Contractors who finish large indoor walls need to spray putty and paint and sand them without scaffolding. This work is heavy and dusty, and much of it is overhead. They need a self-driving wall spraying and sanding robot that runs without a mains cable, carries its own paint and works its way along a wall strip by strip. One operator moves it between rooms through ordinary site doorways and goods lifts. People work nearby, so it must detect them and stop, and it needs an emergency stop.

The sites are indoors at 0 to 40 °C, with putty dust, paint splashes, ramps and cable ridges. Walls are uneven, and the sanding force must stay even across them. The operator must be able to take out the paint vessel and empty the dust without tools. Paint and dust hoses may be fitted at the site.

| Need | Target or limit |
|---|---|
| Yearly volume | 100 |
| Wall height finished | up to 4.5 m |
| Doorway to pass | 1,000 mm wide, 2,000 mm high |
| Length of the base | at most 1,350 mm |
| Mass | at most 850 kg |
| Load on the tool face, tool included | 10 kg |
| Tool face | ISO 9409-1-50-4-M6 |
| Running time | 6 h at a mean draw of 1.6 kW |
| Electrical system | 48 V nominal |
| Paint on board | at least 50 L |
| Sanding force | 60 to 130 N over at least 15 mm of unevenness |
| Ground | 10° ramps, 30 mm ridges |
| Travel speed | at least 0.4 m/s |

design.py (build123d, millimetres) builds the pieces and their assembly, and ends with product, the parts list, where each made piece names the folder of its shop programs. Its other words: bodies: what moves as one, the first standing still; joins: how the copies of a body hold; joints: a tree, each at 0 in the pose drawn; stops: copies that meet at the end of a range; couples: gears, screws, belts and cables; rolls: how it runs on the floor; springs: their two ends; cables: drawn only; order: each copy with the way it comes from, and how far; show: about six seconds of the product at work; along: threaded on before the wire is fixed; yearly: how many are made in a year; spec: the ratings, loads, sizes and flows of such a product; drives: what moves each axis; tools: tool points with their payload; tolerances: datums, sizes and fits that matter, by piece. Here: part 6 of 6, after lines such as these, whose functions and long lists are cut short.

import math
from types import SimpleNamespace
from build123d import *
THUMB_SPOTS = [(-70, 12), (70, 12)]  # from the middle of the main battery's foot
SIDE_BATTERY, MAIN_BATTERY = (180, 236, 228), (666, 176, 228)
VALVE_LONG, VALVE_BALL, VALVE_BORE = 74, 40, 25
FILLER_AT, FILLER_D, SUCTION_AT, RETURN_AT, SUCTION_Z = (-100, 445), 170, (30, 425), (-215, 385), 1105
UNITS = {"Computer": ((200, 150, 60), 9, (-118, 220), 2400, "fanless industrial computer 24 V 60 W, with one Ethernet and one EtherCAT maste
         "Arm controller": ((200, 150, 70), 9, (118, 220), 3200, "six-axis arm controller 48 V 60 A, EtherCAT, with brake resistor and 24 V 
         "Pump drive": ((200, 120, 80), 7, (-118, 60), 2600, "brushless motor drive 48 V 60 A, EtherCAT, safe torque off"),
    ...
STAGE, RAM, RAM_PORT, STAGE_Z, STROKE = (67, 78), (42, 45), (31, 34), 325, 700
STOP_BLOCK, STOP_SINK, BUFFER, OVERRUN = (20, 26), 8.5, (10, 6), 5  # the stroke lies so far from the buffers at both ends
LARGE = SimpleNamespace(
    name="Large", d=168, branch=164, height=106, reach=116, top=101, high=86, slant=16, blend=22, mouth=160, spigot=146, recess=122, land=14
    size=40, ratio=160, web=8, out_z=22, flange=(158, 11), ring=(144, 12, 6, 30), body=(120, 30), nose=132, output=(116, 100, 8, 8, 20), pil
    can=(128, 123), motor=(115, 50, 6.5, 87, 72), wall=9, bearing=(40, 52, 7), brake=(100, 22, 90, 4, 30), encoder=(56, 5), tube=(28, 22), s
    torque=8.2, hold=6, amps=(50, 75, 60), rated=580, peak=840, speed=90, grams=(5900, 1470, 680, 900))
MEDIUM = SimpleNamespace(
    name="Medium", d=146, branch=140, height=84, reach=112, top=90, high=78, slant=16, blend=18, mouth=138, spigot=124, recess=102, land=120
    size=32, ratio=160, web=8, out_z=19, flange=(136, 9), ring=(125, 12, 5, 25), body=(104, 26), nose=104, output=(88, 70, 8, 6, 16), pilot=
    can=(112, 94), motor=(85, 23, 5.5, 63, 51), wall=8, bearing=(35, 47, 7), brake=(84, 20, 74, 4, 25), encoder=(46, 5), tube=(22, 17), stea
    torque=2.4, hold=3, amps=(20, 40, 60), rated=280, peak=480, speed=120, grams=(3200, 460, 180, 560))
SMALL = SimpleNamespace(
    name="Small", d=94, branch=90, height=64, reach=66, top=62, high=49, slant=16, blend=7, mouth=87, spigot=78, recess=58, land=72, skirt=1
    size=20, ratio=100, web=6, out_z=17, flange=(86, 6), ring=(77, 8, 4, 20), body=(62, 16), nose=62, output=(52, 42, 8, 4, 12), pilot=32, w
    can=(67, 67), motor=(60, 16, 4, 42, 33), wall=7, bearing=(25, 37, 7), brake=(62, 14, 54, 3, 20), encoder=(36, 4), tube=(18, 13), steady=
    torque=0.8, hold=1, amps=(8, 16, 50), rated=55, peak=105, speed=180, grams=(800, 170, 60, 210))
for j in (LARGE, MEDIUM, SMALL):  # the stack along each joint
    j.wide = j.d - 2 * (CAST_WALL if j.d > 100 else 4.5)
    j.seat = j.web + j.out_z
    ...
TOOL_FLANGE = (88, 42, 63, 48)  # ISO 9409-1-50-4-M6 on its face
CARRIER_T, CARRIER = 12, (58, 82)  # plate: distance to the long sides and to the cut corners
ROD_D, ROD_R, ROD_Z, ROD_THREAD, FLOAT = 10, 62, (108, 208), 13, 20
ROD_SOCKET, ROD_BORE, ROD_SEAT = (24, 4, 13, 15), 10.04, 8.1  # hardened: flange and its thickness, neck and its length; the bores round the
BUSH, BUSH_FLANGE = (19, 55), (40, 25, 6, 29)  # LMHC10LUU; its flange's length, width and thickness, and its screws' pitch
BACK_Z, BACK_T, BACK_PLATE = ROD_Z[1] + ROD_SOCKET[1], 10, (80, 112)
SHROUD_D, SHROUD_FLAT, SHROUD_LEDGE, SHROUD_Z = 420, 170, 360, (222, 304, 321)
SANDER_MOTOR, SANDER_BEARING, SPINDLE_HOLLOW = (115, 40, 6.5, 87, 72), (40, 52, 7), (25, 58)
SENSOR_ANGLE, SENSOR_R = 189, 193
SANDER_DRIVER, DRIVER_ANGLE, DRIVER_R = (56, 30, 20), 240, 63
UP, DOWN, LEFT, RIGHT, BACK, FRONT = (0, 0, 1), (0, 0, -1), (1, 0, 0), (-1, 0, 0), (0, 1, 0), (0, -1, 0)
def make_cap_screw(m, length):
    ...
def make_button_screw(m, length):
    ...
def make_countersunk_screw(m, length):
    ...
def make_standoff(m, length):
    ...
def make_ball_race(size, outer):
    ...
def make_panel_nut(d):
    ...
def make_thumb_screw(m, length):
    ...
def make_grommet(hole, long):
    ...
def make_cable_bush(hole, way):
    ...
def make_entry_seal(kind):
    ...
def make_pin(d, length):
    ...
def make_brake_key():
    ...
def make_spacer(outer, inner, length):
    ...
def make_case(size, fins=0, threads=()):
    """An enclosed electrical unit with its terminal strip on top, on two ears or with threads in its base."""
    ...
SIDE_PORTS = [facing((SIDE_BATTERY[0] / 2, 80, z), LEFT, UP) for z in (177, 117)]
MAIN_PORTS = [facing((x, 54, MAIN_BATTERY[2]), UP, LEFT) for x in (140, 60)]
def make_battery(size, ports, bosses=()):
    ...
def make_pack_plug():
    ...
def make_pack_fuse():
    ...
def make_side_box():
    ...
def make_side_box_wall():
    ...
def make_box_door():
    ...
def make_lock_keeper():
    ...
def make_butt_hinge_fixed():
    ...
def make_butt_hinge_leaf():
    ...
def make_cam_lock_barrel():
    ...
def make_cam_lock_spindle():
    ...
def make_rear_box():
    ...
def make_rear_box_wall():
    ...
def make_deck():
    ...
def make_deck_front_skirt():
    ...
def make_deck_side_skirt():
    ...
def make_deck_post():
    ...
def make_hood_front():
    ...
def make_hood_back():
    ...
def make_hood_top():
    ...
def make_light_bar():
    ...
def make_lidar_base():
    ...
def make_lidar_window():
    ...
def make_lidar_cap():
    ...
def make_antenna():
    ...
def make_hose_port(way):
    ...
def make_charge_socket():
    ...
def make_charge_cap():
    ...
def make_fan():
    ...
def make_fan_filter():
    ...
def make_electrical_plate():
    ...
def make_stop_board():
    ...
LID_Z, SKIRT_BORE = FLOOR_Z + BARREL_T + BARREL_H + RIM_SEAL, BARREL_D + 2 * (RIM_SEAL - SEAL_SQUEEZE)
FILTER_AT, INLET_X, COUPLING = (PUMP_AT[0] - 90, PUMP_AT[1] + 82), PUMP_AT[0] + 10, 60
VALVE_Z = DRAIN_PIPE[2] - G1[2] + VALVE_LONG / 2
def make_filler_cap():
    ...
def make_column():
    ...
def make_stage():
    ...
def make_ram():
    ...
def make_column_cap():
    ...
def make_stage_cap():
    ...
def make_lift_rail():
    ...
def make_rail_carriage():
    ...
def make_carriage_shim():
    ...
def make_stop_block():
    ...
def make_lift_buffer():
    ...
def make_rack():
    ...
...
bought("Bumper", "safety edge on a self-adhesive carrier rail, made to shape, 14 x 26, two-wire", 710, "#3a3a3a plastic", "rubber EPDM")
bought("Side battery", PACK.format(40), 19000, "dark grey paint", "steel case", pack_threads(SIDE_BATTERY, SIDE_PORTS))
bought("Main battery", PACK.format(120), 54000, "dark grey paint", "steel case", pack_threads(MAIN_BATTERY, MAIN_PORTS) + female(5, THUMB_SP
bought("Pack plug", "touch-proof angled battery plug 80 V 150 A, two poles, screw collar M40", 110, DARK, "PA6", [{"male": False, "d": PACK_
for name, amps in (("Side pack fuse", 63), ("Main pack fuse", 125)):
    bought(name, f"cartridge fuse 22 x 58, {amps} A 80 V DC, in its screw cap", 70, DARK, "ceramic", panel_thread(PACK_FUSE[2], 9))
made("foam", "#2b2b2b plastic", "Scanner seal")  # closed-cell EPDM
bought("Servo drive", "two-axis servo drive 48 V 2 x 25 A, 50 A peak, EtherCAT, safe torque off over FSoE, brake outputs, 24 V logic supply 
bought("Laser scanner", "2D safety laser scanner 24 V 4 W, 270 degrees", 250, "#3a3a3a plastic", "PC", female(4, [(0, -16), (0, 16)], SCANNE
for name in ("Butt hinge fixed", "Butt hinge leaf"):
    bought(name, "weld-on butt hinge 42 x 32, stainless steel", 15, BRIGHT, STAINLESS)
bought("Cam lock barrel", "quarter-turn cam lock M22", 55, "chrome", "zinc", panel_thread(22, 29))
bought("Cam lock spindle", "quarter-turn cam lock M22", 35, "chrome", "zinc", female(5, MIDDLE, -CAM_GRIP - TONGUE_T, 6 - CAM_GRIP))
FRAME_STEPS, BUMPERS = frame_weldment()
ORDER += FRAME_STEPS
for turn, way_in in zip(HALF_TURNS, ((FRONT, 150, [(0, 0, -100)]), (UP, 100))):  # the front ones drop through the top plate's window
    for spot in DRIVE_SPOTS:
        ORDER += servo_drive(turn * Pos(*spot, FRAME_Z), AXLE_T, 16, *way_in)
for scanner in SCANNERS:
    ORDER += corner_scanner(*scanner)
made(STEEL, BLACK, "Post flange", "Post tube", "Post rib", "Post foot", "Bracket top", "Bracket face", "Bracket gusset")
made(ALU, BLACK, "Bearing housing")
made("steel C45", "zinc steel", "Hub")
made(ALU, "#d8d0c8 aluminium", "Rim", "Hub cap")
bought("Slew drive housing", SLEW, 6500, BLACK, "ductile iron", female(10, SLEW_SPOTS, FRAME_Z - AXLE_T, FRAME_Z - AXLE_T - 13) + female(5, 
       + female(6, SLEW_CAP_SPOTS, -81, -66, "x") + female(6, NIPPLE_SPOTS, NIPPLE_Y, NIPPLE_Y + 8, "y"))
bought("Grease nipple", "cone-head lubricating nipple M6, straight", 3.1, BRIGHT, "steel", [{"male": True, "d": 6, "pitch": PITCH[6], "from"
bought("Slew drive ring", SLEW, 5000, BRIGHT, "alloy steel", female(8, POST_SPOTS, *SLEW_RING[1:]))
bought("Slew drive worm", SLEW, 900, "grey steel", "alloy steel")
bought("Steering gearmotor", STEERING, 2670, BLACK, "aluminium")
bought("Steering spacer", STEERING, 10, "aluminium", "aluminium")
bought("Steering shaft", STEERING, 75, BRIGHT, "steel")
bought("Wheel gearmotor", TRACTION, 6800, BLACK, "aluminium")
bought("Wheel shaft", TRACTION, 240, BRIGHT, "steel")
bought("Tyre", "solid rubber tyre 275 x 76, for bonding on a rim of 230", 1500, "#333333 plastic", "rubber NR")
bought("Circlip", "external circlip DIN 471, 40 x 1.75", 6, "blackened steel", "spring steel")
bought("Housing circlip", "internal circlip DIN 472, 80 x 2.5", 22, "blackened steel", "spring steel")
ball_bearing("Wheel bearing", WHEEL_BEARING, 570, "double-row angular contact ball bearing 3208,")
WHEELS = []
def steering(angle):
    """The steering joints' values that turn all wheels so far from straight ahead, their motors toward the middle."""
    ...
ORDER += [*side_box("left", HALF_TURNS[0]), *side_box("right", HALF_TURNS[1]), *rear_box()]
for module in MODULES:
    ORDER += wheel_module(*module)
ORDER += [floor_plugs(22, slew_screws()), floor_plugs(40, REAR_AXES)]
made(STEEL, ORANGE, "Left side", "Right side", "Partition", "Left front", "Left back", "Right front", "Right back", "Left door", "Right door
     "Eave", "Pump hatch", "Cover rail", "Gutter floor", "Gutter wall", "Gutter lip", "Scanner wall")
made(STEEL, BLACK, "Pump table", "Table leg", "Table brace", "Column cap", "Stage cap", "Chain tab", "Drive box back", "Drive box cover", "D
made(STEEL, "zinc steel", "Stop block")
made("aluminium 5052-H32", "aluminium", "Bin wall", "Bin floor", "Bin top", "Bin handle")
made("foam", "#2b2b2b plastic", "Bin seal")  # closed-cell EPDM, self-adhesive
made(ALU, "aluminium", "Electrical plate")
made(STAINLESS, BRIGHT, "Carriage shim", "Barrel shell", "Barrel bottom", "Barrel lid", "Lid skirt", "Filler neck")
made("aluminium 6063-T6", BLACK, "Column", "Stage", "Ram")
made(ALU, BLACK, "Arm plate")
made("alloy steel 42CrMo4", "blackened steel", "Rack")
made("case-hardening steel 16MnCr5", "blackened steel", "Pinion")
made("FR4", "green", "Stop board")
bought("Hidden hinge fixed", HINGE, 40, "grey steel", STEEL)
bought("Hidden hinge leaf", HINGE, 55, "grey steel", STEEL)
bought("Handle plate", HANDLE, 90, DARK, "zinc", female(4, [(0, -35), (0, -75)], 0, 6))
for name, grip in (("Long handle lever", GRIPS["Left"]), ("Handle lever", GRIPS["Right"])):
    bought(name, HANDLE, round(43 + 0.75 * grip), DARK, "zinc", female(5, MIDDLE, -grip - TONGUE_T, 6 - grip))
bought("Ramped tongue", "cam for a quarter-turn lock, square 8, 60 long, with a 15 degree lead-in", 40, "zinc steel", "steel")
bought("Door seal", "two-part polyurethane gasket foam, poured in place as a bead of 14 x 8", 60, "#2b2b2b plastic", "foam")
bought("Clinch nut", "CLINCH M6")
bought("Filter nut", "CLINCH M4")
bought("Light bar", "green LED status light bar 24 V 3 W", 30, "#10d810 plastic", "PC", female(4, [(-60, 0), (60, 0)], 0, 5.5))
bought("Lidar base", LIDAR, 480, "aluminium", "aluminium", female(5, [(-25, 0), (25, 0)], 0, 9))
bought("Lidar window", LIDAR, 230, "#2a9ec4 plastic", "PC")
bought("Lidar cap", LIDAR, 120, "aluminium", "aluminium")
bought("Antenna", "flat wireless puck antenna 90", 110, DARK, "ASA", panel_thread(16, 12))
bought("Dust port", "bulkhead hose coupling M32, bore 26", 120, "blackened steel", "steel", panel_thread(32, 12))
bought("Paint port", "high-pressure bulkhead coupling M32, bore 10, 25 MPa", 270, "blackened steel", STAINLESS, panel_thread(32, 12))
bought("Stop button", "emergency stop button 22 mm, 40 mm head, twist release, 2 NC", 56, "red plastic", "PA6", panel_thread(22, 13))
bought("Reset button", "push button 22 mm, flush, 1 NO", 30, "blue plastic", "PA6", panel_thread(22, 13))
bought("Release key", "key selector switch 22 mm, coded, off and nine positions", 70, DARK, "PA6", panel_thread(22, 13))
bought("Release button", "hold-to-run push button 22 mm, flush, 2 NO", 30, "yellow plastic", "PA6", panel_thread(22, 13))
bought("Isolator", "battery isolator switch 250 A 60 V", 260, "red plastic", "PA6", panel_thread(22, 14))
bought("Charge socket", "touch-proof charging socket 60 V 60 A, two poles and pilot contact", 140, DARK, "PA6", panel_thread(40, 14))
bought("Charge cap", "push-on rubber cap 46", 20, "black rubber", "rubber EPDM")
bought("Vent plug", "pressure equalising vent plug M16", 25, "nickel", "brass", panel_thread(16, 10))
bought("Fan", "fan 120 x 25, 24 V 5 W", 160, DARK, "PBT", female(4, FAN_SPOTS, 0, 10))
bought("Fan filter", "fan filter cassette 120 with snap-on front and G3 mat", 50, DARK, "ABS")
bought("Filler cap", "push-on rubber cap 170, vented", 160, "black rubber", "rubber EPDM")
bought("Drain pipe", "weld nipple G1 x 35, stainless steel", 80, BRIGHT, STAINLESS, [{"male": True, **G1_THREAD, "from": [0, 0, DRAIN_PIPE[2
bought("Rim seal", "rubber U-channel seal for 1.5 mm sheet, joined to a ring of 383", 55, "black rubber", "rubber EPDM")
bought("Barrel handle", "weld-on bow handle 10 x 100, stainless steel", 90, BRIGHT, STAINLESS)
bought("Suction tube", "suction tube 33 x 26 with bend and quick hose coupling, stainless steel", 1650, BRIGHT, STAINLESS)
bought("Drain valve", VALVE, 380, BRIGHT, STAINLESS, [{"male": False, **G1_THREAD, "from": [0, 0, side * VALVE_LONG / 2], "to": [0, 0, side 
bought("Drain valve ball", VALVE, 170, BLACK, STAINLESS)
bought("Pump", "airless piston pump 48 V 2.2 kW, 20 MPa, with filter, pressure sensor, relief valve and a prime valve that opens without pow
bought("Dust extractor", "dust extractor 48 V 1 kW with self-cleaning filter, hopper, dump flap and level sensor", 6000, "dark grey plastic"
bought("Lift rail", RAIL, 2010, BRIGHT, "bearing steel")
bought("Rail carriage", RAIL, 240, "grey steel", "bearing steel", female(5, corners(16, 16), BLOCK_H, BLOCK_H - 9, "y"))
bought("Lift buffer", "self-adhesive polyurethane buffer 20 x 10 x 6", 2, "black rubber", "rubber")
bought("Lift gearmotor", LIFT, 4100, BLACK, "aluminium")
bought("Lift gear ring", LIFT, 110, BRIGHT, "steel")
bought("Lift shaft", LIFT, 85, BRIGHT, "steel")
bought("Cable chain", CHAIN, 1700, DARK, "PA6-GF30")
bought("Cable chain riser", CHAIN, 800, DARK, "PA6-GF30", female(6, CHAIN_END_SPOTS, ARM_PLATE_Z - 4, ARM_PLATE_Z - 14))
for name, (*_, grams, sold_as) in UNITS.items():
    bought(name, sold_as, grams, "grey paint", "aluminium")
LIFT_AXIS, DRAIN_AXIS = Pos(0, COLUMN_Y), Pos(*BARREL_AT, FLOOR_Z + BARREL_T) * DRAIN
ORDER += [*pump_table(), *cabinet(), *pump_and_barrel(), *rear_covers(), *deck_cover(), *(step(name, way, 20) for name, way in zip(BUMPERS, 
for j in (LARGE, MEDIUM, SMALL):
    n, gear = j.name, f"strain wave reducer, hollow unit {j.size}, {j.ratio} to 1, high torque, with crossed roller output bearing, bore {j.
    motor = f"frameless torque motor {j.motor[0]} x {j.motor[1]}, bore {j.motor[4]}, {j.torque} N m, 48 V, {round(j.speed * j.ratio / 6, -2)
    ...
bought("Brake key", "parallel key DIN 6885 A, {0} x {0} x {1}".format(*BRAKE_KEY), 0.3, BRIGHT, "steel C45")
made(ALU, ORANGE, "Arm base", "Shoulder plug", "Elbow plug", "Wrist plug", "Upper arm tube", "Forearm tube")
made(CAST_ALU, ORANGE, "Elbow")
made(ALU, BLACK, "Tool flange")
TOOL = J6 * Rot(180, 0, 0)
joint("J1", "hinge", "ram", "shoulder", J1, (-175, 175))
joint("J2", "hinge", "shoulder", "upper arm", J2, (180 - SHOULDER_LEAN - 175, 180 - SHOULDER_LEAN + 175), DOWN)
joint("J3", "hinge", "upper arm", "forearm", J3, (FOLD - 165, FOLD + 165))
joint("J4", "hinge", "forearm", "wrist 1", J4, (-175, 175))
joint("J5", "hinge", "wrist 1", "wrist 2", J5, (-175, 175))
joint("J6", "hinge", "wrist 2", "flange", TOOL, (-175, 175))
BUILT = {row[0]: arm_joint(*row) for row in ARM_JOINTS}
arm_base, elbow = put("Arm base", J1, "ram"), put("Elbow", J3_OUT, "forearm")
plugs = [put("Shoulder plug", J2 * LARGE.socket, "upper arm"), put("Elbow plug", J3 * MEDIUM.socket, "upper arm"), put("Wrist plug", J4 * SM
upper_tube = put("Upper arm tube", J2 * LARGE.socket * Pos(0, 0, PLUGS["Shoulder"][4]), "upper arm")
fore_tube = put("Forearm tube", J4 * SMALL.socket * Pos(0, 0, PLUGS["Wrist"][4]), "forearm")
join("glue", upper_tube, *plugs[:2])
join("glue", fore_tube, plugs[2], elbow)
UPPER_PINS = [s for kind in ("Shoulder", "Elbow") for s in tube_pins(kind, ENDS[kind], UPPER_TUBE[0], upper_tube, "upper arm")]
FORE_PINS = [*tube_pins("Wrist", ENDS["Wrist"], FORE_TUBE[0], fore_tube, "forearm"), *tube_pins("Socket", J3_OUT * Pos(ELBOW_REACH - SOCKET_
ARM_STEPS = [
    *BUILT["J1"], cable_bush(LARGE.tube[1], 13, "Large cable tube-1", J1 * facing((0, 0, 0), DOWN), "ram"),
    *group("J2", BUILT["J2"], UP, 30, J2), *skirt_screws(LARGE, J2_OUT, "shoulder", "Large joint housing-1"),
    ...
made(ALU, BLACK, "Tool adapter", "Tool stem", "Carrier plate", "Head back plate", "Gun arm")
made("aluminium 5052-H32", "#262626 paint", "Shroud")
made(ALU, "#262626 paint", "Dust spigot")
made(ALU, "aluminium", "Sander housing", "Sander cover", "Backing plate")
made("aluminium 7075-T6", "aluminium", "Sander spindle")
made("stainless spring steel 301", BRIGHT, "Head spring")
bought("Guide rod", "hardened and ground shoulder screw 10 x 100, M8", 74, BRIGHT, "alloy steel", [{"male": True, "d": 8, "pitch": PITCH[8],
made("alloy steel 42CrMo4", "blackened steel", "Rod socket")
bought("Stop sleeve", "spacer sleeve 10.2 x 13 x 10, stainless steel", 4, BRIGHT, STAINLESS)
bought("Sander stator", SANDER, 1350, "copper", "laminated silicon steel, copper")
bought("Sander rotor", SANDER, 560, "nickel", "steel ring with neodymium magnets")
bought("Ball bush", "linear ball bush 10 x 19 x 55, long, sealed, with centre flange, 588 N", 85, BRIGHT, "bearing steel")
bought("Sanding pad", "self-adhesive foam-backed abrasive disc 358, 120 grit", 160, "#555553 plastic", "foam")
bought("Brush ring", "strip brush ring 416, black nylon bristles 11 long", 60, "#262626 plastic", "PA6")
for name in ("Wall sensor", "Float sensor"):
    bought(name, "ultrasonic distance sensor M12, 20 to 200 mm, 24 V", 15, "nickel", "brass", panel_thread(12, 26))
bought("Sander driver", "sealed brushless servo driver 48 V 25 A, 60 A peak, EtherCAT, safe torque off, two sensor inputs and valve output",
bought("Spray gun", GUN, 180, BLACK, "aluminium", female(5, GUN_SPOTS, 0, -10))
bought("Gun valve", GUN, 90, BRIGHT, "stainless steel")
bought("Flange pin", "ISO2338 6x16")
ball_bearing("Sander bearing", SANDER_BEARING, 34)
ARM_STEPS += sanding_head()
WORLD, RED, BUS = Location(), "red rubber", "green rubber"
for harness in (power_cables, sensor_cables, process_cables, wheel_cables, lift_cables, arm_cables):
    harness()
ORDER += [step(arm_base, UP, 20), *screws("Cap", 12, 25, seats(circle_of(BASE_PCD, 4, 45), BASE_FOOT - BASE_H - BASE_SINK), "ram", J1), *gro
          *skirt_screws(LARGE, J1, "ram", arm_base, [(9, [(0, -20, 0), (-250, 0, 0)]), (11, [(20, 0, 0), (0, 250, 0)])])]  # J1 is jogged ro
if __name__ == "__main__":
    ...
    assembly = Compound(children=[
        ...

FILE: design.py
        *copies("Charge socket", make_charge_socket()),  # Charge socket
        *copies("Charge cap", make_charge_cap()),  # Charge cap
        *copies("Dust port", make_hose_port(26)),  # Dust port
        *copies("Paint port", make_hose_port(10)),  # Paint port
        *copies("Antenna", make_antenna()),  # Antenna
        *copies("Fan", make_fan()),  # Fan
        *copies("Fan filter", make_fan_filter()),  # Fan filter
        *copies("Lidar base", make_lidar_base()),  # Lidar base
        *copies("Lidar window", make_lidar_window()),  # Lidar window
        *copies("Lidar cap", make_lidar_cap()),  # Lidar cap
        *copies("Light bar", make_light_bar()),  # Light bar
        *copies("Electrical plate", make_electrical_plate()),  # Electrical plate
        *copies("Computer", make_case(*UNITS["Computer"][:2])),  # Computer
        *copies("Arm controller", make_case(*UNITS["Arm controller"][:2])),  # Arm controller
        *copies("Pump drive", make_case(*UNITS["Pump drive"][:2])),  # Pump drive
        *copies("Converter", make_case(*UNITS["Converter"][:2])),  # Converter
        *copies("Safety controller", make_case(*UNITS["Safety controller"][:2])),  # Safety controller
        *copies("Network switch", make_case(*UNITS["Network switch"][:2])),  # Network switch
        *copies("Main fuse", make_case(*UNITS["Main fuse"][:2])),  # Main fuse
        *copies("Contactor", make_case(*UNITS["Contactor"][:2])),  # Contactor
        *copies("Busbar block", make_case(*UNITS["Busbar block"][:2])),  # Busbar block
        *copies("Branch fuses", make_case(*UNITS["Branch fuses"][:2])),  # Branch fuses
        *copies("Charge contactor", make_case(*UNITS["Charge contactor"][:2])),  # Charge contactor
        *copies("Control fuses", make_case(*UNITS["Control fuses"][:2])),  # Control fuses
        *copies("Stop receiver", make_case(*UNITS["Stop receiver"][:2])),  # Stop receiver
        *copies("Extractor drive", make_case(*UNITS["Extractor drive"][:2])),  # Extractor drive
        *copies("Bus junction", make_case(*UNITS["Bus junction"][:2])),  # Bus junction
        *copies("Release module", make_case(*UNITS["Release module"][:2])),  # Release module
        *copies("Supply diodes", make_case(*UNITS["Supply diodes"][:2])),  # Supply diodes
        *copies("Stop board", make_stop_board()),  # Stop board
        *copies("Filler cap", make_filler_cap()),  # Filler cap
        *copies("Deck", make_deck()),  # Deck
        *copies("Deck front skirt", make_deck_front_skirt()),  # Deck front skirt
        *copies("Deck side skirt", make_deck_side_skirt()),  # Deck side skirt
        *copies("Deck post", make_deck_post()),  # Deck post
        *copies("Hood back", make_hood_back()),  # Hood back
        *copies("Hood front", make_hood_front()),  # Hood front
        *copies("Hood top", make_hood_top()),  # Hood top
        *copies("Cable chain", make_cable_chain()),  # Cable chain
        *copies("Cable chain riser", make_cable_chain_riser()),  # Cable chain riser
        *copies("Column", make_column()),  # Column
        *copies("Stage", make_stage()),  # Stage
        *copies("Ram", make_ram()),  # Ram
        *copies("Rack", make_rack()),  # Rack
        *copies("Rail carriage", make_rail_carriage()),  # Rail carriage
        *copies("Lift rail", make_lift_rail()),  # Lift rail
        *copies("Stop block", make_stop_block()),  # Stop block
        *copies("Lift buffer", make_lift_buffer()),  # Lift buffer
        *copies("Carriage shim", make_carriage_shim()),  # Carriage shim
        *copies("Lift gearmotor", make_lift_gearmotor()),  # Lift gearmotor
        *copies("Lift shaft", make_lift_shaft()),  # Lift shaft
        *copies("Lift gear ring", make_lift_gear_ring()),  # Lift gear ring
        *copies("Pinion", make_pinion()),  # Pinion
        *copies("Stage cap", make_stage_cap()),  # Stage cap
        *copies("Column cap", make_column_cap()),  # Column cap
        *copies("Drive box back", make_drive_box_back()),  # Drive box back
        *copies("Drive box wall", make_drive_box_wall()),  # Drive box wall
        *copies("Drive box lid", make_drive_box_lid()),  # Drive box lid
        *copies("Drive box post", make_drive_box_post()),  # Drive box post
        *copies("Cord well", make_cord_well()),  # Cord well
        *copies("Vent plug", make_vent_plug()),  # Vent plug
        *copies("Drive box cover", make_drive_box_cover()),  # Drive box cover
        *copies("Side box", make_side_box()),  # Side box
        *copies("Box door", make_box_door()),  # Box door
        *copies("Side box wall", make_side_box_wall()),  # Side box wall
        *copies("Lock keeper", make_lock_keeper()),  # Lock keeper
        *copies("Butt hinge fixed", make_butt_hinge_fixed()),  # Butt hinge fixed
        *copies("Butt hinge leaf", make_butt_hinge_leaf()),  # Butt hinge leaf
        *copies("Cam lock barrel", make_cam_lock_barrel()),  # Cam lock barrel
        *copies("Cam lock spindle", make_cam_lock_spindle()),  # Cam lock spindle
        *copies("Side battery", make_battery(SIDE_BATTERY, SIDE_PORTS)),  # Side battery
        *copies("Rear box", make_rear_box()),  # Rear box
        *copies("Main battery", make_battery(MAIN_BATTERY, MAIN_PORTS, THUMB_SPOTS)),  # Main battery
        *copies("Pack plug", make_pack_plug()),  # Pack plug
        *copies("Side pack fuse", make_pack_fuse()),  # Side pack fuse
        *copies("Main pack fuse", make_pack_fuse()),  # Main pack fuse
        *copies("Rear box wall", make_rear_box_wall()),  # Rear box wall
        *copies("Arm plate", make_arm_plate()),  # Arm plate
        *copies("Chain tab", make_chain_tab()),  # Chain tab
        *copies("Large joint housing", make_joint_housing(LARGE)),  # Large joint housing
        *copies("Large motor can", make_motor_can(LARGE)),  # Large motor can
        *copies("Large reducer housing", make_reducer_housing(LARGE)),  # Large reducer housing
        *copies("Large wave generator", make_wave_generator(LARGE)),  # Large wave generator
        *copies("Large rotor shaft", make_rotor_shaft(LARGE)),  # Large rotor shaft
        *copies("Large stator", make_stator(LARGE.motor)),  # Large stator
        *copies("Large rotor", make_rotor(LARGE.motor)),  # Large rotor
        *copies("Large reducer output", make_reducer_output(LARGE)),  # Large reducer output
        *copies("Large cable tube", make_cable_tube(LARGE)),  # Large cable tube
        *copies("Large output flange", make_output_flange(LARGE)),  # Large output flange
        *copies("Large lip seal", make_lip_seal(LARGE)),  # Large lip seal
        *copies("Large rotor bearing inner ring", make_ball_race(LARGE.bearing, False)),  # Large rotor bearing inner ring
        *copies("Large rotor bearing outer ring", make_ball_race(LARGE.bearing, True)),  # Large rotor bearing outer ring
        *copies("Large tube bearing inner ring", make_ball_race(LARGE.steady, False)),  # Large tube bearing inner ring
        *copies("Large tube bearing outer ring", make_ball_race(LARGE.steady, True)),  # Large tube bearing outer ring
        *copies("Large brake body", make_brake_body(LARGE)),  # Large brake body
        *copies("Large brake disc", make_brake_disc(LARGE)),  # Large brake disc
        *copies("Large motor encoder ring", make_motor_encoder_ring(LARGE)),  # Large motor encoder ring
        *copies("Large output encoder ring", make_output_encoder_ring(LARGE)),  # Large output encoder ring
        *copies("Large encoder reader", make_encoder_reader(LARGE)),  # Large encoder reader
        *copies("Large joint drive", make_joint_drive(LARGE)),  # Large joint drive
        *copies("Large lead guide", make_lead_guide(LARGE)),  # Large lead guide
        *copies("Large cap gasket", make_cap_gasket(LARGE)),  # Large cap gasket
        *copies("Large joint cap", make_joint_cap(LARGE)),  # Large joint cap
        *copies("Medium joint housing", make_joint_housing(MEDIUM)),  # Medium joint housing
        *copies("Medium motor can", make_motor_can(MEDIUM)),  # Medium motor can
        *copies("Medium reducer housing", make_reducer_housing(MEDIUM)),  # Medium reducer housing
        *copies("Medium wave generator", make_wave_generator(MEDIUM)),  # Medium wave generator
        *copies("Medium rotor shaft", make_rotor_shaft(MEDIUM)),  # Medium rotor shaft
        *copies("Medium stator", make_stator(MEDIUM.motor)),  # Medium stator
        *copies("Medium rotor", make_rotor(MEDIUM.motor)),  # Medium rotor
        *copies("Medium reducer output", make_reducer_output(MEDIUM)),  # Medium reducer output
        *copies("Medium cable tube", make_cable_tube(MEDIUM)),  # Medium cable tube
        *copies("Medium output flange", make_output_flange(MEDIUM)),  # Medium output flange
        *copies("Medium lip seal", make_lip_seal(MEDIUM)),  # Medium lip seal
        *copies("Medium rotor bearing inner ring", make_ball_race(MEDIUM.bearing, False)),  # Medium rotor bearing inner ring
        *copies("Medium rotor bearing outer ring", make_ball_race(MEDIUM.bearing, True)),  # Medium rotor bearing outer ring
        *copies("Medium tube bearing inner ring", make_ball_race(MEDIUM.steady, False)),  # Medium tube bearing inner ring
        *copies("Medium tube bearing outer ring", make_ball_race(MEDIUM.steady, True)),  # Medium tube bearing outer ring
        *copies("Medium brake body", make_brake_body(MEDIUM)),  # Medium brake body
        *copies("Medium brake disc", make_brake_disc(MEDIUM)),  # Medium brake disc
        *copies("Medium motor encoder ring", make_motor_encoder_ring(MEDIUM)),  # Medium motor encoder ring
        *copies("Medium output encoder ring", make_output_encoder_ring(MEDIUM)),  # Medium output encoder ring
        *copies("Medium encoder reader", make_encoder_reader(MEDIUM)),  # Medium encoder reader
        *copies("Medium joint drive", make_joint_drive(MEDIUM)),  # Medium joint drive
        *copies("Medium lead guide", make_lead_guide(MEDIUM)),  # Medium lead guide
        *copies("Medium cap gasket", make_cap_gasket(MEDIUM)),  # Medium cap gasket
        *copies("Medium joint cap", make_joint_cap(MEDIUM)),  # Medium joint cap
        *copies("Small joint housing", make_joint_housing(SMALL)),  # Small joint housing
        *copies("Small motor can", make_motor_can(SMALL)),  # Small motor can
        *copies("Small reducer housing", make_reducer_housing(SMALL)),  # Small reducer housing
        *copies("Small wave generator", make_wave_generator(SMALL)),  # Small wave generator
        *copies("Small rotor shaft", make_rotor_shaft(SMALL)),  # Small rotor shaft
        *copies("Small stator", make_stator(SMALL.motor)),  # Small stator
        *copies("Small rotor", make_rotor(SMALL.motor)),  # Small rotor
        *copies("Small reducer output", make_reducer_output(SMALL)),  # Small reducer output
        *copies("Small cable tube", make_cable_tube(SMALL)),  # Small cable tube
        *copies("Small output flange", make_output_flange(SMALL)),  # Small output flange
        *copies("Small lip seal", make_lip_seal(SMALL)),  # Small lip seal
        *copies("Small rotor bearing inner ring", make_ball_race(SMALL.bearing, False)),  # Small rotor bearing inner ring
        *copies("Small rotor bearing outer ring", make_ball_race(SMALL.bearing, True)),  # Small rotor bearing outer ring
        *copies("Small tube bearing inner ring", make_ball_race(SMALL.steady, False)),  # Small tube bearing inner ring
        *copies("Small tube bearing outer ring", make_ball_race(SMALL.steady, True)),  # Small tube bearing outer ring
        *copies("Small brake body", make_brake_body(SMALL)),  # Small brake body
        *copies("Small brake disc", make_brake_disc(SMALL)),  # Small brake disc
        *copies("Small motor encoder ring", make_motor_encoder_ring(SMALL)),  # Small motor encoder ring
        *copies("Small output encoder ring", make_output_encoder_ring(SMALL)),  # Small output encoder ring
        *copies("Small encoder reader", make_encoder_reader(SMALL)),  # Small encoder reader
        *copies("Small joint drive", make_joint_drive(SMALL)),  # Small joint drive
        *copies("Small lead guide", make_lead_guide(SMALL)),  # Small lead guide
        *copies("Small cap gasket", make_cap_gasket(SMALL)),  # Small cap gasket
        *copies("Small joint cap", make_joint_cap(SMALL)),  # Small joint cap
        *copies("Tool flange", make_tool_flange()),  # Tool flange
        *copies("Arm base", make_arm_base()),  # Arm base
        *copies("Elbow", make_elbow()),  # Elbow
        *copies("Shoulder plug", make_plug("Shoulder")),  # Shoulder plug
        *copies("Elbow plug", make_plug("Elbow")),  # Elbow plug
        *copies("Wrist plug", make_plug("Wrist")),  # Wrist plug
        *copies("Upper arm tube", make_upper_arm_tube()),  # Upper arm tube
        *copies("Forearm tube", make_forearm_tube()),  # Forearm tube
        *copies("Large joint band", make_joint_band(LARGE)),  # Large joint band
        *copies("Medium joint band", make_joint_band(MEDIUM)),  # Medium joint band
        *copies("Small joint band", make_joint_band(SMALL)),  # Small joint band
        *copies("Tool adapter", make_tool_adapter()),  # Tool adapter
        *copies("Tool stem", make_tool_stem()),  # Tool stem
        *copies("Carrier plate", make_carrier_plate()),  # Carrier plate
        *copies("Brake key", make_brake_key()),  # Brake key
        *copies("Flange pin", make_pin(6, 16)),  # Flange pin
        *copies("Ball bush", make_ball_bush()),  # Ball bush
        *copies("Guide rod", make_guide_rod()),  # Guide rod
        *copies("Rod socket", make_rod_socket()),  # Rod socket
        *copies("Stop sleeve", make_spacer(ROD_SOCKET[2], ROD_D + 0.2, ROD_Z[1] - ROD_Z[0] - BUSH[1] - FLOAT - ROD_SOCKET[3])),  # Stop sleeve
        *copies("Head spring", make_head_spring()),  # Head spring
        *copies("Gun arm", make_gun_arm()),  # Gun arm
        *copies("Spray gun", make_spray_gun()),  # Spray gun
        *copies("Gun valve", make_gun_valve()),  # Gun valve
        *copies("Head back plate", make_head_back_plate()),  # Head back plate
        *copies("Shroud", make_shroud()),  # Shroud
        *copies("Sander housing", make_sander_housing()),  # Sander housing
        *copies("Sander cover", make_sander_cover()),  # Sander cover
        *copies("Dust spigot", make_dust_spigot()),  # Dust spigot
        *copies("Brush ring", make_brush_ring()),  # Brush ring
        *copies("Sander stator", make_stator(SANDER_MOTOR)),  # Sander stator
        *copies("Sander rotor", make_rotor(SANDER_MOTOR)),  # Sander rotor
        *copies("Sander spindle", make_sander_spindle()),  # Sander spindle
        *copies("Sander bearing inner ring", make_ball_race(SANDER_BEARING, False)),  # Sander bearing inner ring
        *copies("Sander bearing outer ring", make_ball_race(SANDER_BEARING, True)),  # Sander bearing outer ring
        *copies("Backing plate", make_backing_plate()),  # Backing plate
        *copies("Sanding pad", make_sanding_pad()),  # Sanding pad
        *copies("Wall sensor", make_distance_sensor()),  # Wall sensor
        *copies("Float sensor", make_distance_sensor()),  # Float sensor
        *copies("Sander driver", make_case(SANDER_DRIVER)),  # Sander driver
        *copies("Button screw M3x6", make_button_screw(3, 6)),  # Button screw M3x6
        *copies("Button screw M3x8", make_button_screw(3, 8)),  # Button screw M3x8
        *copies("Button screw M4x10", make_button_screw(4, 10)),  # Button screw M4x10
        *copies("Button screw M4x16", make_button_screw(4, 16)),  # Button screw M4x16
        *copies("Button screw M4x20", make_button_screw(4, 20)),  # Button screw M4x20
        *copies("Button screw M4x6", make_button_screw(4, 6)),  # Button screw M4x6
        *copies("Button screw M4x8", make_button_screw(4, 8)),  # Button screw M4x8
        *copies("Button screw M5x10 with thread lock", make_button_screw(5, 10)),  # Button screw M5x10 with thread lock
        *copies("Button screw M5x16 with thread lock", make_button_screw(5, 16)),  # Button screw M5x16 with thread lock
        *copies("Button screw M5x8 bright", make_button_screw(5, 8)),  # Button screw M5x8 bright
        *copies("Button screw M5x8 with thread lock", make_button_screw(5, 8)),  # Button screw M5x8 with thread lock
        *copies("Button screw M6x10 bright", make_button_screw(6, 10)),  # Button screw M6x10 bright
        *copies("Button screw M6x10 with thread lock", make_button_screw(6, 10)),  # Button screw M6x10 with thread lock
        *copies("Button screw M6x12 with thread lock", make_button_screw(6, 12)),  # Button screw M6x12 with thread lock
        *copies("Button screw M6x16 with thread lock", make_button_screw(6, 16)),  # Button screw M6x16 with thread lock
        *copies("Button screw M6x20 with thread lock", make_button_screw(6, 20)),  # Button screw M6x20 with thread lock
        *copies("Button screw M6x8 bright", make_button_screw(6, 8)),  # Button screw M6x8 bright
        *copies("Cable bush 12x7", make_cable_bush(12, 7)),  # Cable bush 12x7
        *copies("Cable bush 12x9", make_cable_bush(12, 9)),  # Cable bush 12x9
        *copies("Cable bush 22x13", make_cable_bush(22, 13)),  # Cable bush 22x13
        *copies("Pack entry seal", make_entry_seal("Pack")),  # Pack entry seal
        *copies("Rear entry seal", make_entry_seal("Rear")),  # Rear entry seal
        *copies("Front entry seal", make_entry_seal("Front")),  # Front entry seal
        *copies("Low entry seal", make_entry_seal("Low")),  # Low entry seal
        *copies("High entry seal", make_entry_seal("High")),  # High entry seal
        *copies("Cap screw M10x20", make_cap_screw(10, 20)),  # Cap screw M10x20
        *copies("Cap screw M10x35", make_cap_screw(10, 35)),  # Cap screw M10x35
        *copies("Cap screw M12x25", make_cap_screw(12, 25)),  # Cap screw M12x25

        *copies("Cap screw M3x20", make_cap_screw(3, 20)),  # Cap screw M3x20
        *copies("Cap screw M3x6", make_cap_screw(3, 6)),  # Cap screw M3x6
        *copies("Cap screw M3x8", make_cap_screw(3, 8)),  # Cap screw M3x8
        *copies("Cap screw M4x10", make_cap_screw(4, 10)),  # Cap screw M4x10
        *copies("Cap screw M4x12", make_cap_screw(4, 12)),  # Cap screw M4x12
        *copies("Cap screw M4x16", make_cap_screw(4, 16)),  # Cap screw M4x16
        *copies("Cap screw M4x20", make_cap_screw(4, 20)),  # Cap screw M4x20
        *copies("Cap screw M4x25", make_cap_screw(4, 25)),  # Cap screw M4x25
        *copies("Cap screw M4x30", make_cap_screw(4, 30)),  # Cap screw M4x30
        *copies("Cap screw M4x40", make_cap_screw(4, 40)),  # Cap screw M4x40
        *copies("Cap screw M5x12", make_cap_screw(5, 12)),  # Cap screw M5x12
        *copies("Cap screw M5x16", make_cap_screw(5, 16)),  # Cap screw M5x16
        *copies("Cap screw M5x20", make_cap_screw(5, 20)),  # Cap screw M5x20
        *copies("Cap screw M5x25", make_cap_screw(5, 25)),  # Cap screw M5x25
        *copies("Cap screw M6x12 bright", make_cap_screw(6, 12)),  # Cap screw M6x12 bright
        *copies("Cap screw M6x16", make_cap_screw(6, 16)),  # Cap screw M6x16
        *copies("Cap screw M6x20", make_cap_screw(6, 20)),  # Cap screw M6x20
        *copies("Cap screw M6x30", make_cap_screw(6, 30)),  # Cap screw M6x30
        *copies("Cap screw M6x35", make_cap_screw(6, 35)),  # Cap screw M6x35
        *copies("Cap screw M8x16", make_cap_screw(8, 16)),  # Cap screw M8x16
        *copies("Cap screw M8x20", make_cap_screw(8, 20)),  # Cap screw M8x20
        *copies("Cap screw M8x25", make_cap_screw(8, 25)),  # Cap screw M8x25
        *copies("Cap screw M8x30", make_cap_screw(8, 30)),  # Cap screw M8x30
        *copies("Countersunk screw M4x12", make_countersunk_screw(4, 12)),  # Countersunk screw M4x12
        *copies("Countersunk screw M5x12", make_countersunk_screw(5, 12)),  # Countersunk screw M5x12
        *copies("Countersunk screw M5x16", make_countersunk_screw(5, 16)),  # Countersunk screw M5x16
        *copies("Dowel 5x12", make_pin(5, 12)),  # Dowel 5x12
        *copies("Dowel 6x10", make_pin(6, 10)),  # Dowel 6x10
        *copies("Dowel 6x16", make_pin(6, 16)),  # Dowel 6x16
        *copies("Dowel 6x20", make_pin(6, 20)),  # Dowel 6x20
        *copies("Dowel 8x12", make_pin(8, 12)),  # Dowel 8x12
        *copies("Dowel 8x16", make_pin(8, 16)),  # Dowel 8x16
        *copies("Grommet 12x20", make_grommet(12, 20)),  # Grommet 12x20
        *copies("Grommet 14x4", make_grommet(14, 4)),  # Grommet 14x4
        *copies("Grommet 16x4", make_grommet(16, 4)),  # Grommet 16x4
        *copies("Grommet 174x4", make_grommet(174, 4)),  # Grommet 174x4
        *copies("Grommet 20x8", make_grommet(20, 8)),  # Grommet 20x8
        *copies("Grommet 30x10", make_grommet(30, 10)),  # Grommet 30x10
        *copies("Grommet 30x122", make_grommet(30, 122)),  # Grommet 30x122
        *copies("Grommet 36x4", make_grommet(36, 4)),  # Grommet 36x4
        *copies("Grommet 40x8", make_grommet(40, 8)),  # Grommet 40x8
        *copies("Grommet 56x2", make_grommet(56, 2)),  # Grommet 56x2
        *copies("Panel nut M12", make_panel_nut(12)),  # Panel nut M12
        *copies("Panel nut M16", make_panel_nut(16)),  # Panel nut M16
        *copies("Panel nut M22", make_panel_nut(22)),  # Panel nut M22
        *copies("Panel nut M32", make_panel_nut(32)),  # Panel nut M32
        *copies("Panel nut M40", make_panel_nut(40)),  # Panel nut M40
        *copies("Standoff M3x10", make_standoff(3, 10)),  # Standoff M3x10
        *copies("Standoff M3x15", make_standoff(3, 15)),  # Standoff M3x15
        *copies("Standoff M3x20", make_standoff(3, 20)),  # Standoff M3x20
        *copies("Standoff M3x5", make_standoff(3, 5)),  # Standoff M3x5
        *copies("Standoff M3x8", make_standoff(3, 8)),  # Standoff M3x8
        *copies("Thumb screw M5x12", make_thumb_screw(5, 12)),  # Thumb screw M5x12
        *copies("Thumb screw M6x10", make_thumb_screw(6, 10)),  # Thumb screw M6x10
    ])

product = {
    "name": "Wall spraying and sanding robot",
    "yearly": 100,
    "pieces": PIECES,
    "bodies": BODIES,
    "joins": JOINS,
    "joints": JOINTS,
    "stops": STOPS,
    "couples": COUPLES,
    "springs": SPRINGS,
    "drives": DRIVES,
    "rolls": {"along": list(FRONT), "wheels": WHEELS},
    "tools": [{"on": "Tool flange-1", "at": spot_of(TOOL, (0, 0, TOOL_FLANGE[3])), "payload_kg": 10}],  # counted on top of the head, which in use is most of it
    # Rails: 51.2 V from three batteries side by side (200 Ah, 200 A), each behind its own fuse (63, 63 and 125 A) and plug, through main fuse and isolator; behind two contactors in series, the busbar's fuses feed the drives.
    #   A pack that is plugged to fuller or flatter ones takes or gives 10 A until they are level.
    #   24 V 25 A from the converter goes to the eight control fuses: computer, network switch (with the lidar), safety controller (with scanners and light bar), stop board, stop receiver, fan, bus junction and release module.
    #   The converter is fed through two fused diodes, from the batteries ahead of the contactors and from the charge socket, so a charger wakes a flat robot; it cuts off before the packs do.
    #   The charge socket is dead until its pilot is bridged: the safety controller then stops the drives and closes the charge contactor, which leads through an 80 A fuse to the isolator's switched side.
    # Bus: the computer's EtherCAT master port leads to the junction, which passes each frame through its seven branches in turn: safety controller, arm controller, pump drive, extractor drive, rear axle, front axle and lift.
    #   The network switch has only the computer's other port, the lidar and the antenna.
    # Wheel and steering motors, with their encoders and the wheels' brakes: four two-axis drives on the axle plates, 25 A an axis and 50 A peak; 11 mm feeds, a 5 mm bus, 9 and 7 mm motor cables, 6 and 5 mm encoder cables.
    # Lift motors, with brakes and encoders: the two-axis drive in the drive box; a 9 mm feed and the bus up the column's duct, an 8 mm hybrid cable to the lower motor and a coiled one to the upper.
    # Arm: controller, cable chain, and a 13 mm hybrid cable (48 V, EtherCAT, safe torque off, 24 V brake release) to J1; from there three loose leads from board to board through the hollow joints, 10 mm2 for 60 A to J3 and, behind its 50 A fuse, 6 mm2.
    #   Each board has its motor's three phases, its brake's pair and its two encoders' lead. A 9 mm cable ends at the driver on the head, which has the sander's motor, the wall and float sensors and the gun's valve.
    # Pump motor (14 mm) and pressure sensor: pump drive, 60 A. Dust extractor with its level sensor (8 mm): extractor drive, 25 A.
    # Stop button, radio stop, scanners, safety edges and tilt: two channels each into the safety controller. It drops the stop board's two force-guided relays, and so both contactors and both channels of
    #   the safe torque off of arm, pump and extractor; wheel and lift drives get theirs over the bus. All brakes close, and the prime valve lets the paint's pressure off.
    #   The relays' and contactors' break contacts are read back in series, and the reset button restarts only when all have dropped.
    #   Beside a wall the scanners' fields are narrow and the robot creeps at 0.1 m/s: it stops within 9 mm of a touch, and the safety edge leads the hood by 13, the door handles by 14 and the frame by 25.
    # Brake release: the module's 24 V stays on after a stop, and 4 mm cables take it to the logic and the release inputs of the wheel and lift drives, and a 5 mm one to the arm controller.
    #   The key picks the wheels, one lift stage or one arm joint, and that brake is open while the button is held. Lift and arm motors stay short-circuited, so they give way slowly.
    # The paint and dust hoses from the cabinet's two couplings to the gun's inlet and the shroud's spigot are put on at the site, and are left off here
    "cables": CABLES,
    "order": ORDER,
    "show": [
        {"move": {**steering(0), "lower lift": 60}, "seconds": 0.5},
        {"move": {"roll": 300, "J2": 15, "J3": 35, "J4": 20, "J5": -2}, "seconds": 1},
        {"move": {"lower lift": STROKE + OVERRUN, "upper lift": 200, "float": 10, "pad": 1080}, "seconds": 1.2},
        {"move": {"upper lift": STROKE + OVERRUN, "J1": -25, "J2": 35, "J3": 52, "J4": 17, "J5": 23, "pad": 2160}, "seconds": 1.2},
        {"move": {"upper lift": 300, "J1": 20, "J2": 15, "J3": 28, "J4": 13, "J5": -22, "J6": 120, "float": 0}, "seconds": 1.4},
        {"move": {**steering(90), "lower lift": 100, "upper lift": OVERRUN, "J1": 0, "J2": 0, "J3": 0, "J4": 0, "J5": 0, "J6": 0}, "seconds": 1.2}],
    "tolerances": {  # the bushes have a quarter of a millimetre each way to meet the rods
        "Carrier plate": {"general": "ISO 2768-mK", "features": [{"at": spot_of(WORLD, (*spot, CARRIER_T / 2)), "d": BUSH[0] + 0.5, "position": 0.2} for spot in ROD_SPOTS]},
        "Head back plate": {"general": "ISO 2768-mK", "features": [{"at": spot_of(WORLD, (*spot, BACK_T / 2)), "d": 8, "position": 0.2} for spot in ROD_SPOTS]}},
    "spec": {"grams": 745000, "size": [932, None, 1750], "volts": 48, "watts": 1600, "run_hours": 6,
             "flows": [  # only the stretches in the barrel and the shroud; hoses, pump, gun and extractor do the rest
                 {"of": "water", "bar": 0, "in": [*FILLER_AT, LID_Z + 20], "out": [SUCTION_AT[0], SUCTION_AT[1] - COUPLING + 5, SUCTION_Z], "bore": 10},
                 {"of": "water", "bar": 0, "in": spot_of(DRAIN_AXIS, (0, 0, 10)), "out": spot_of(DRAIN_AXIS, (0, 0, VALVE_Z + VALVE_LONG / 2 - 3)), "open": {"drain": 90}, "shut": {"drain": 0}, "bore": 20},
                 {"of": "air", "bar": 0, "in": spot_of(TOOL, (SENSOR_R, 0, SHROUD_Z[2] - 3)), "out": spot_of(TOOL * SPIGOT_PLACE, (0, 0, 30)), "bore": 5}]},
}
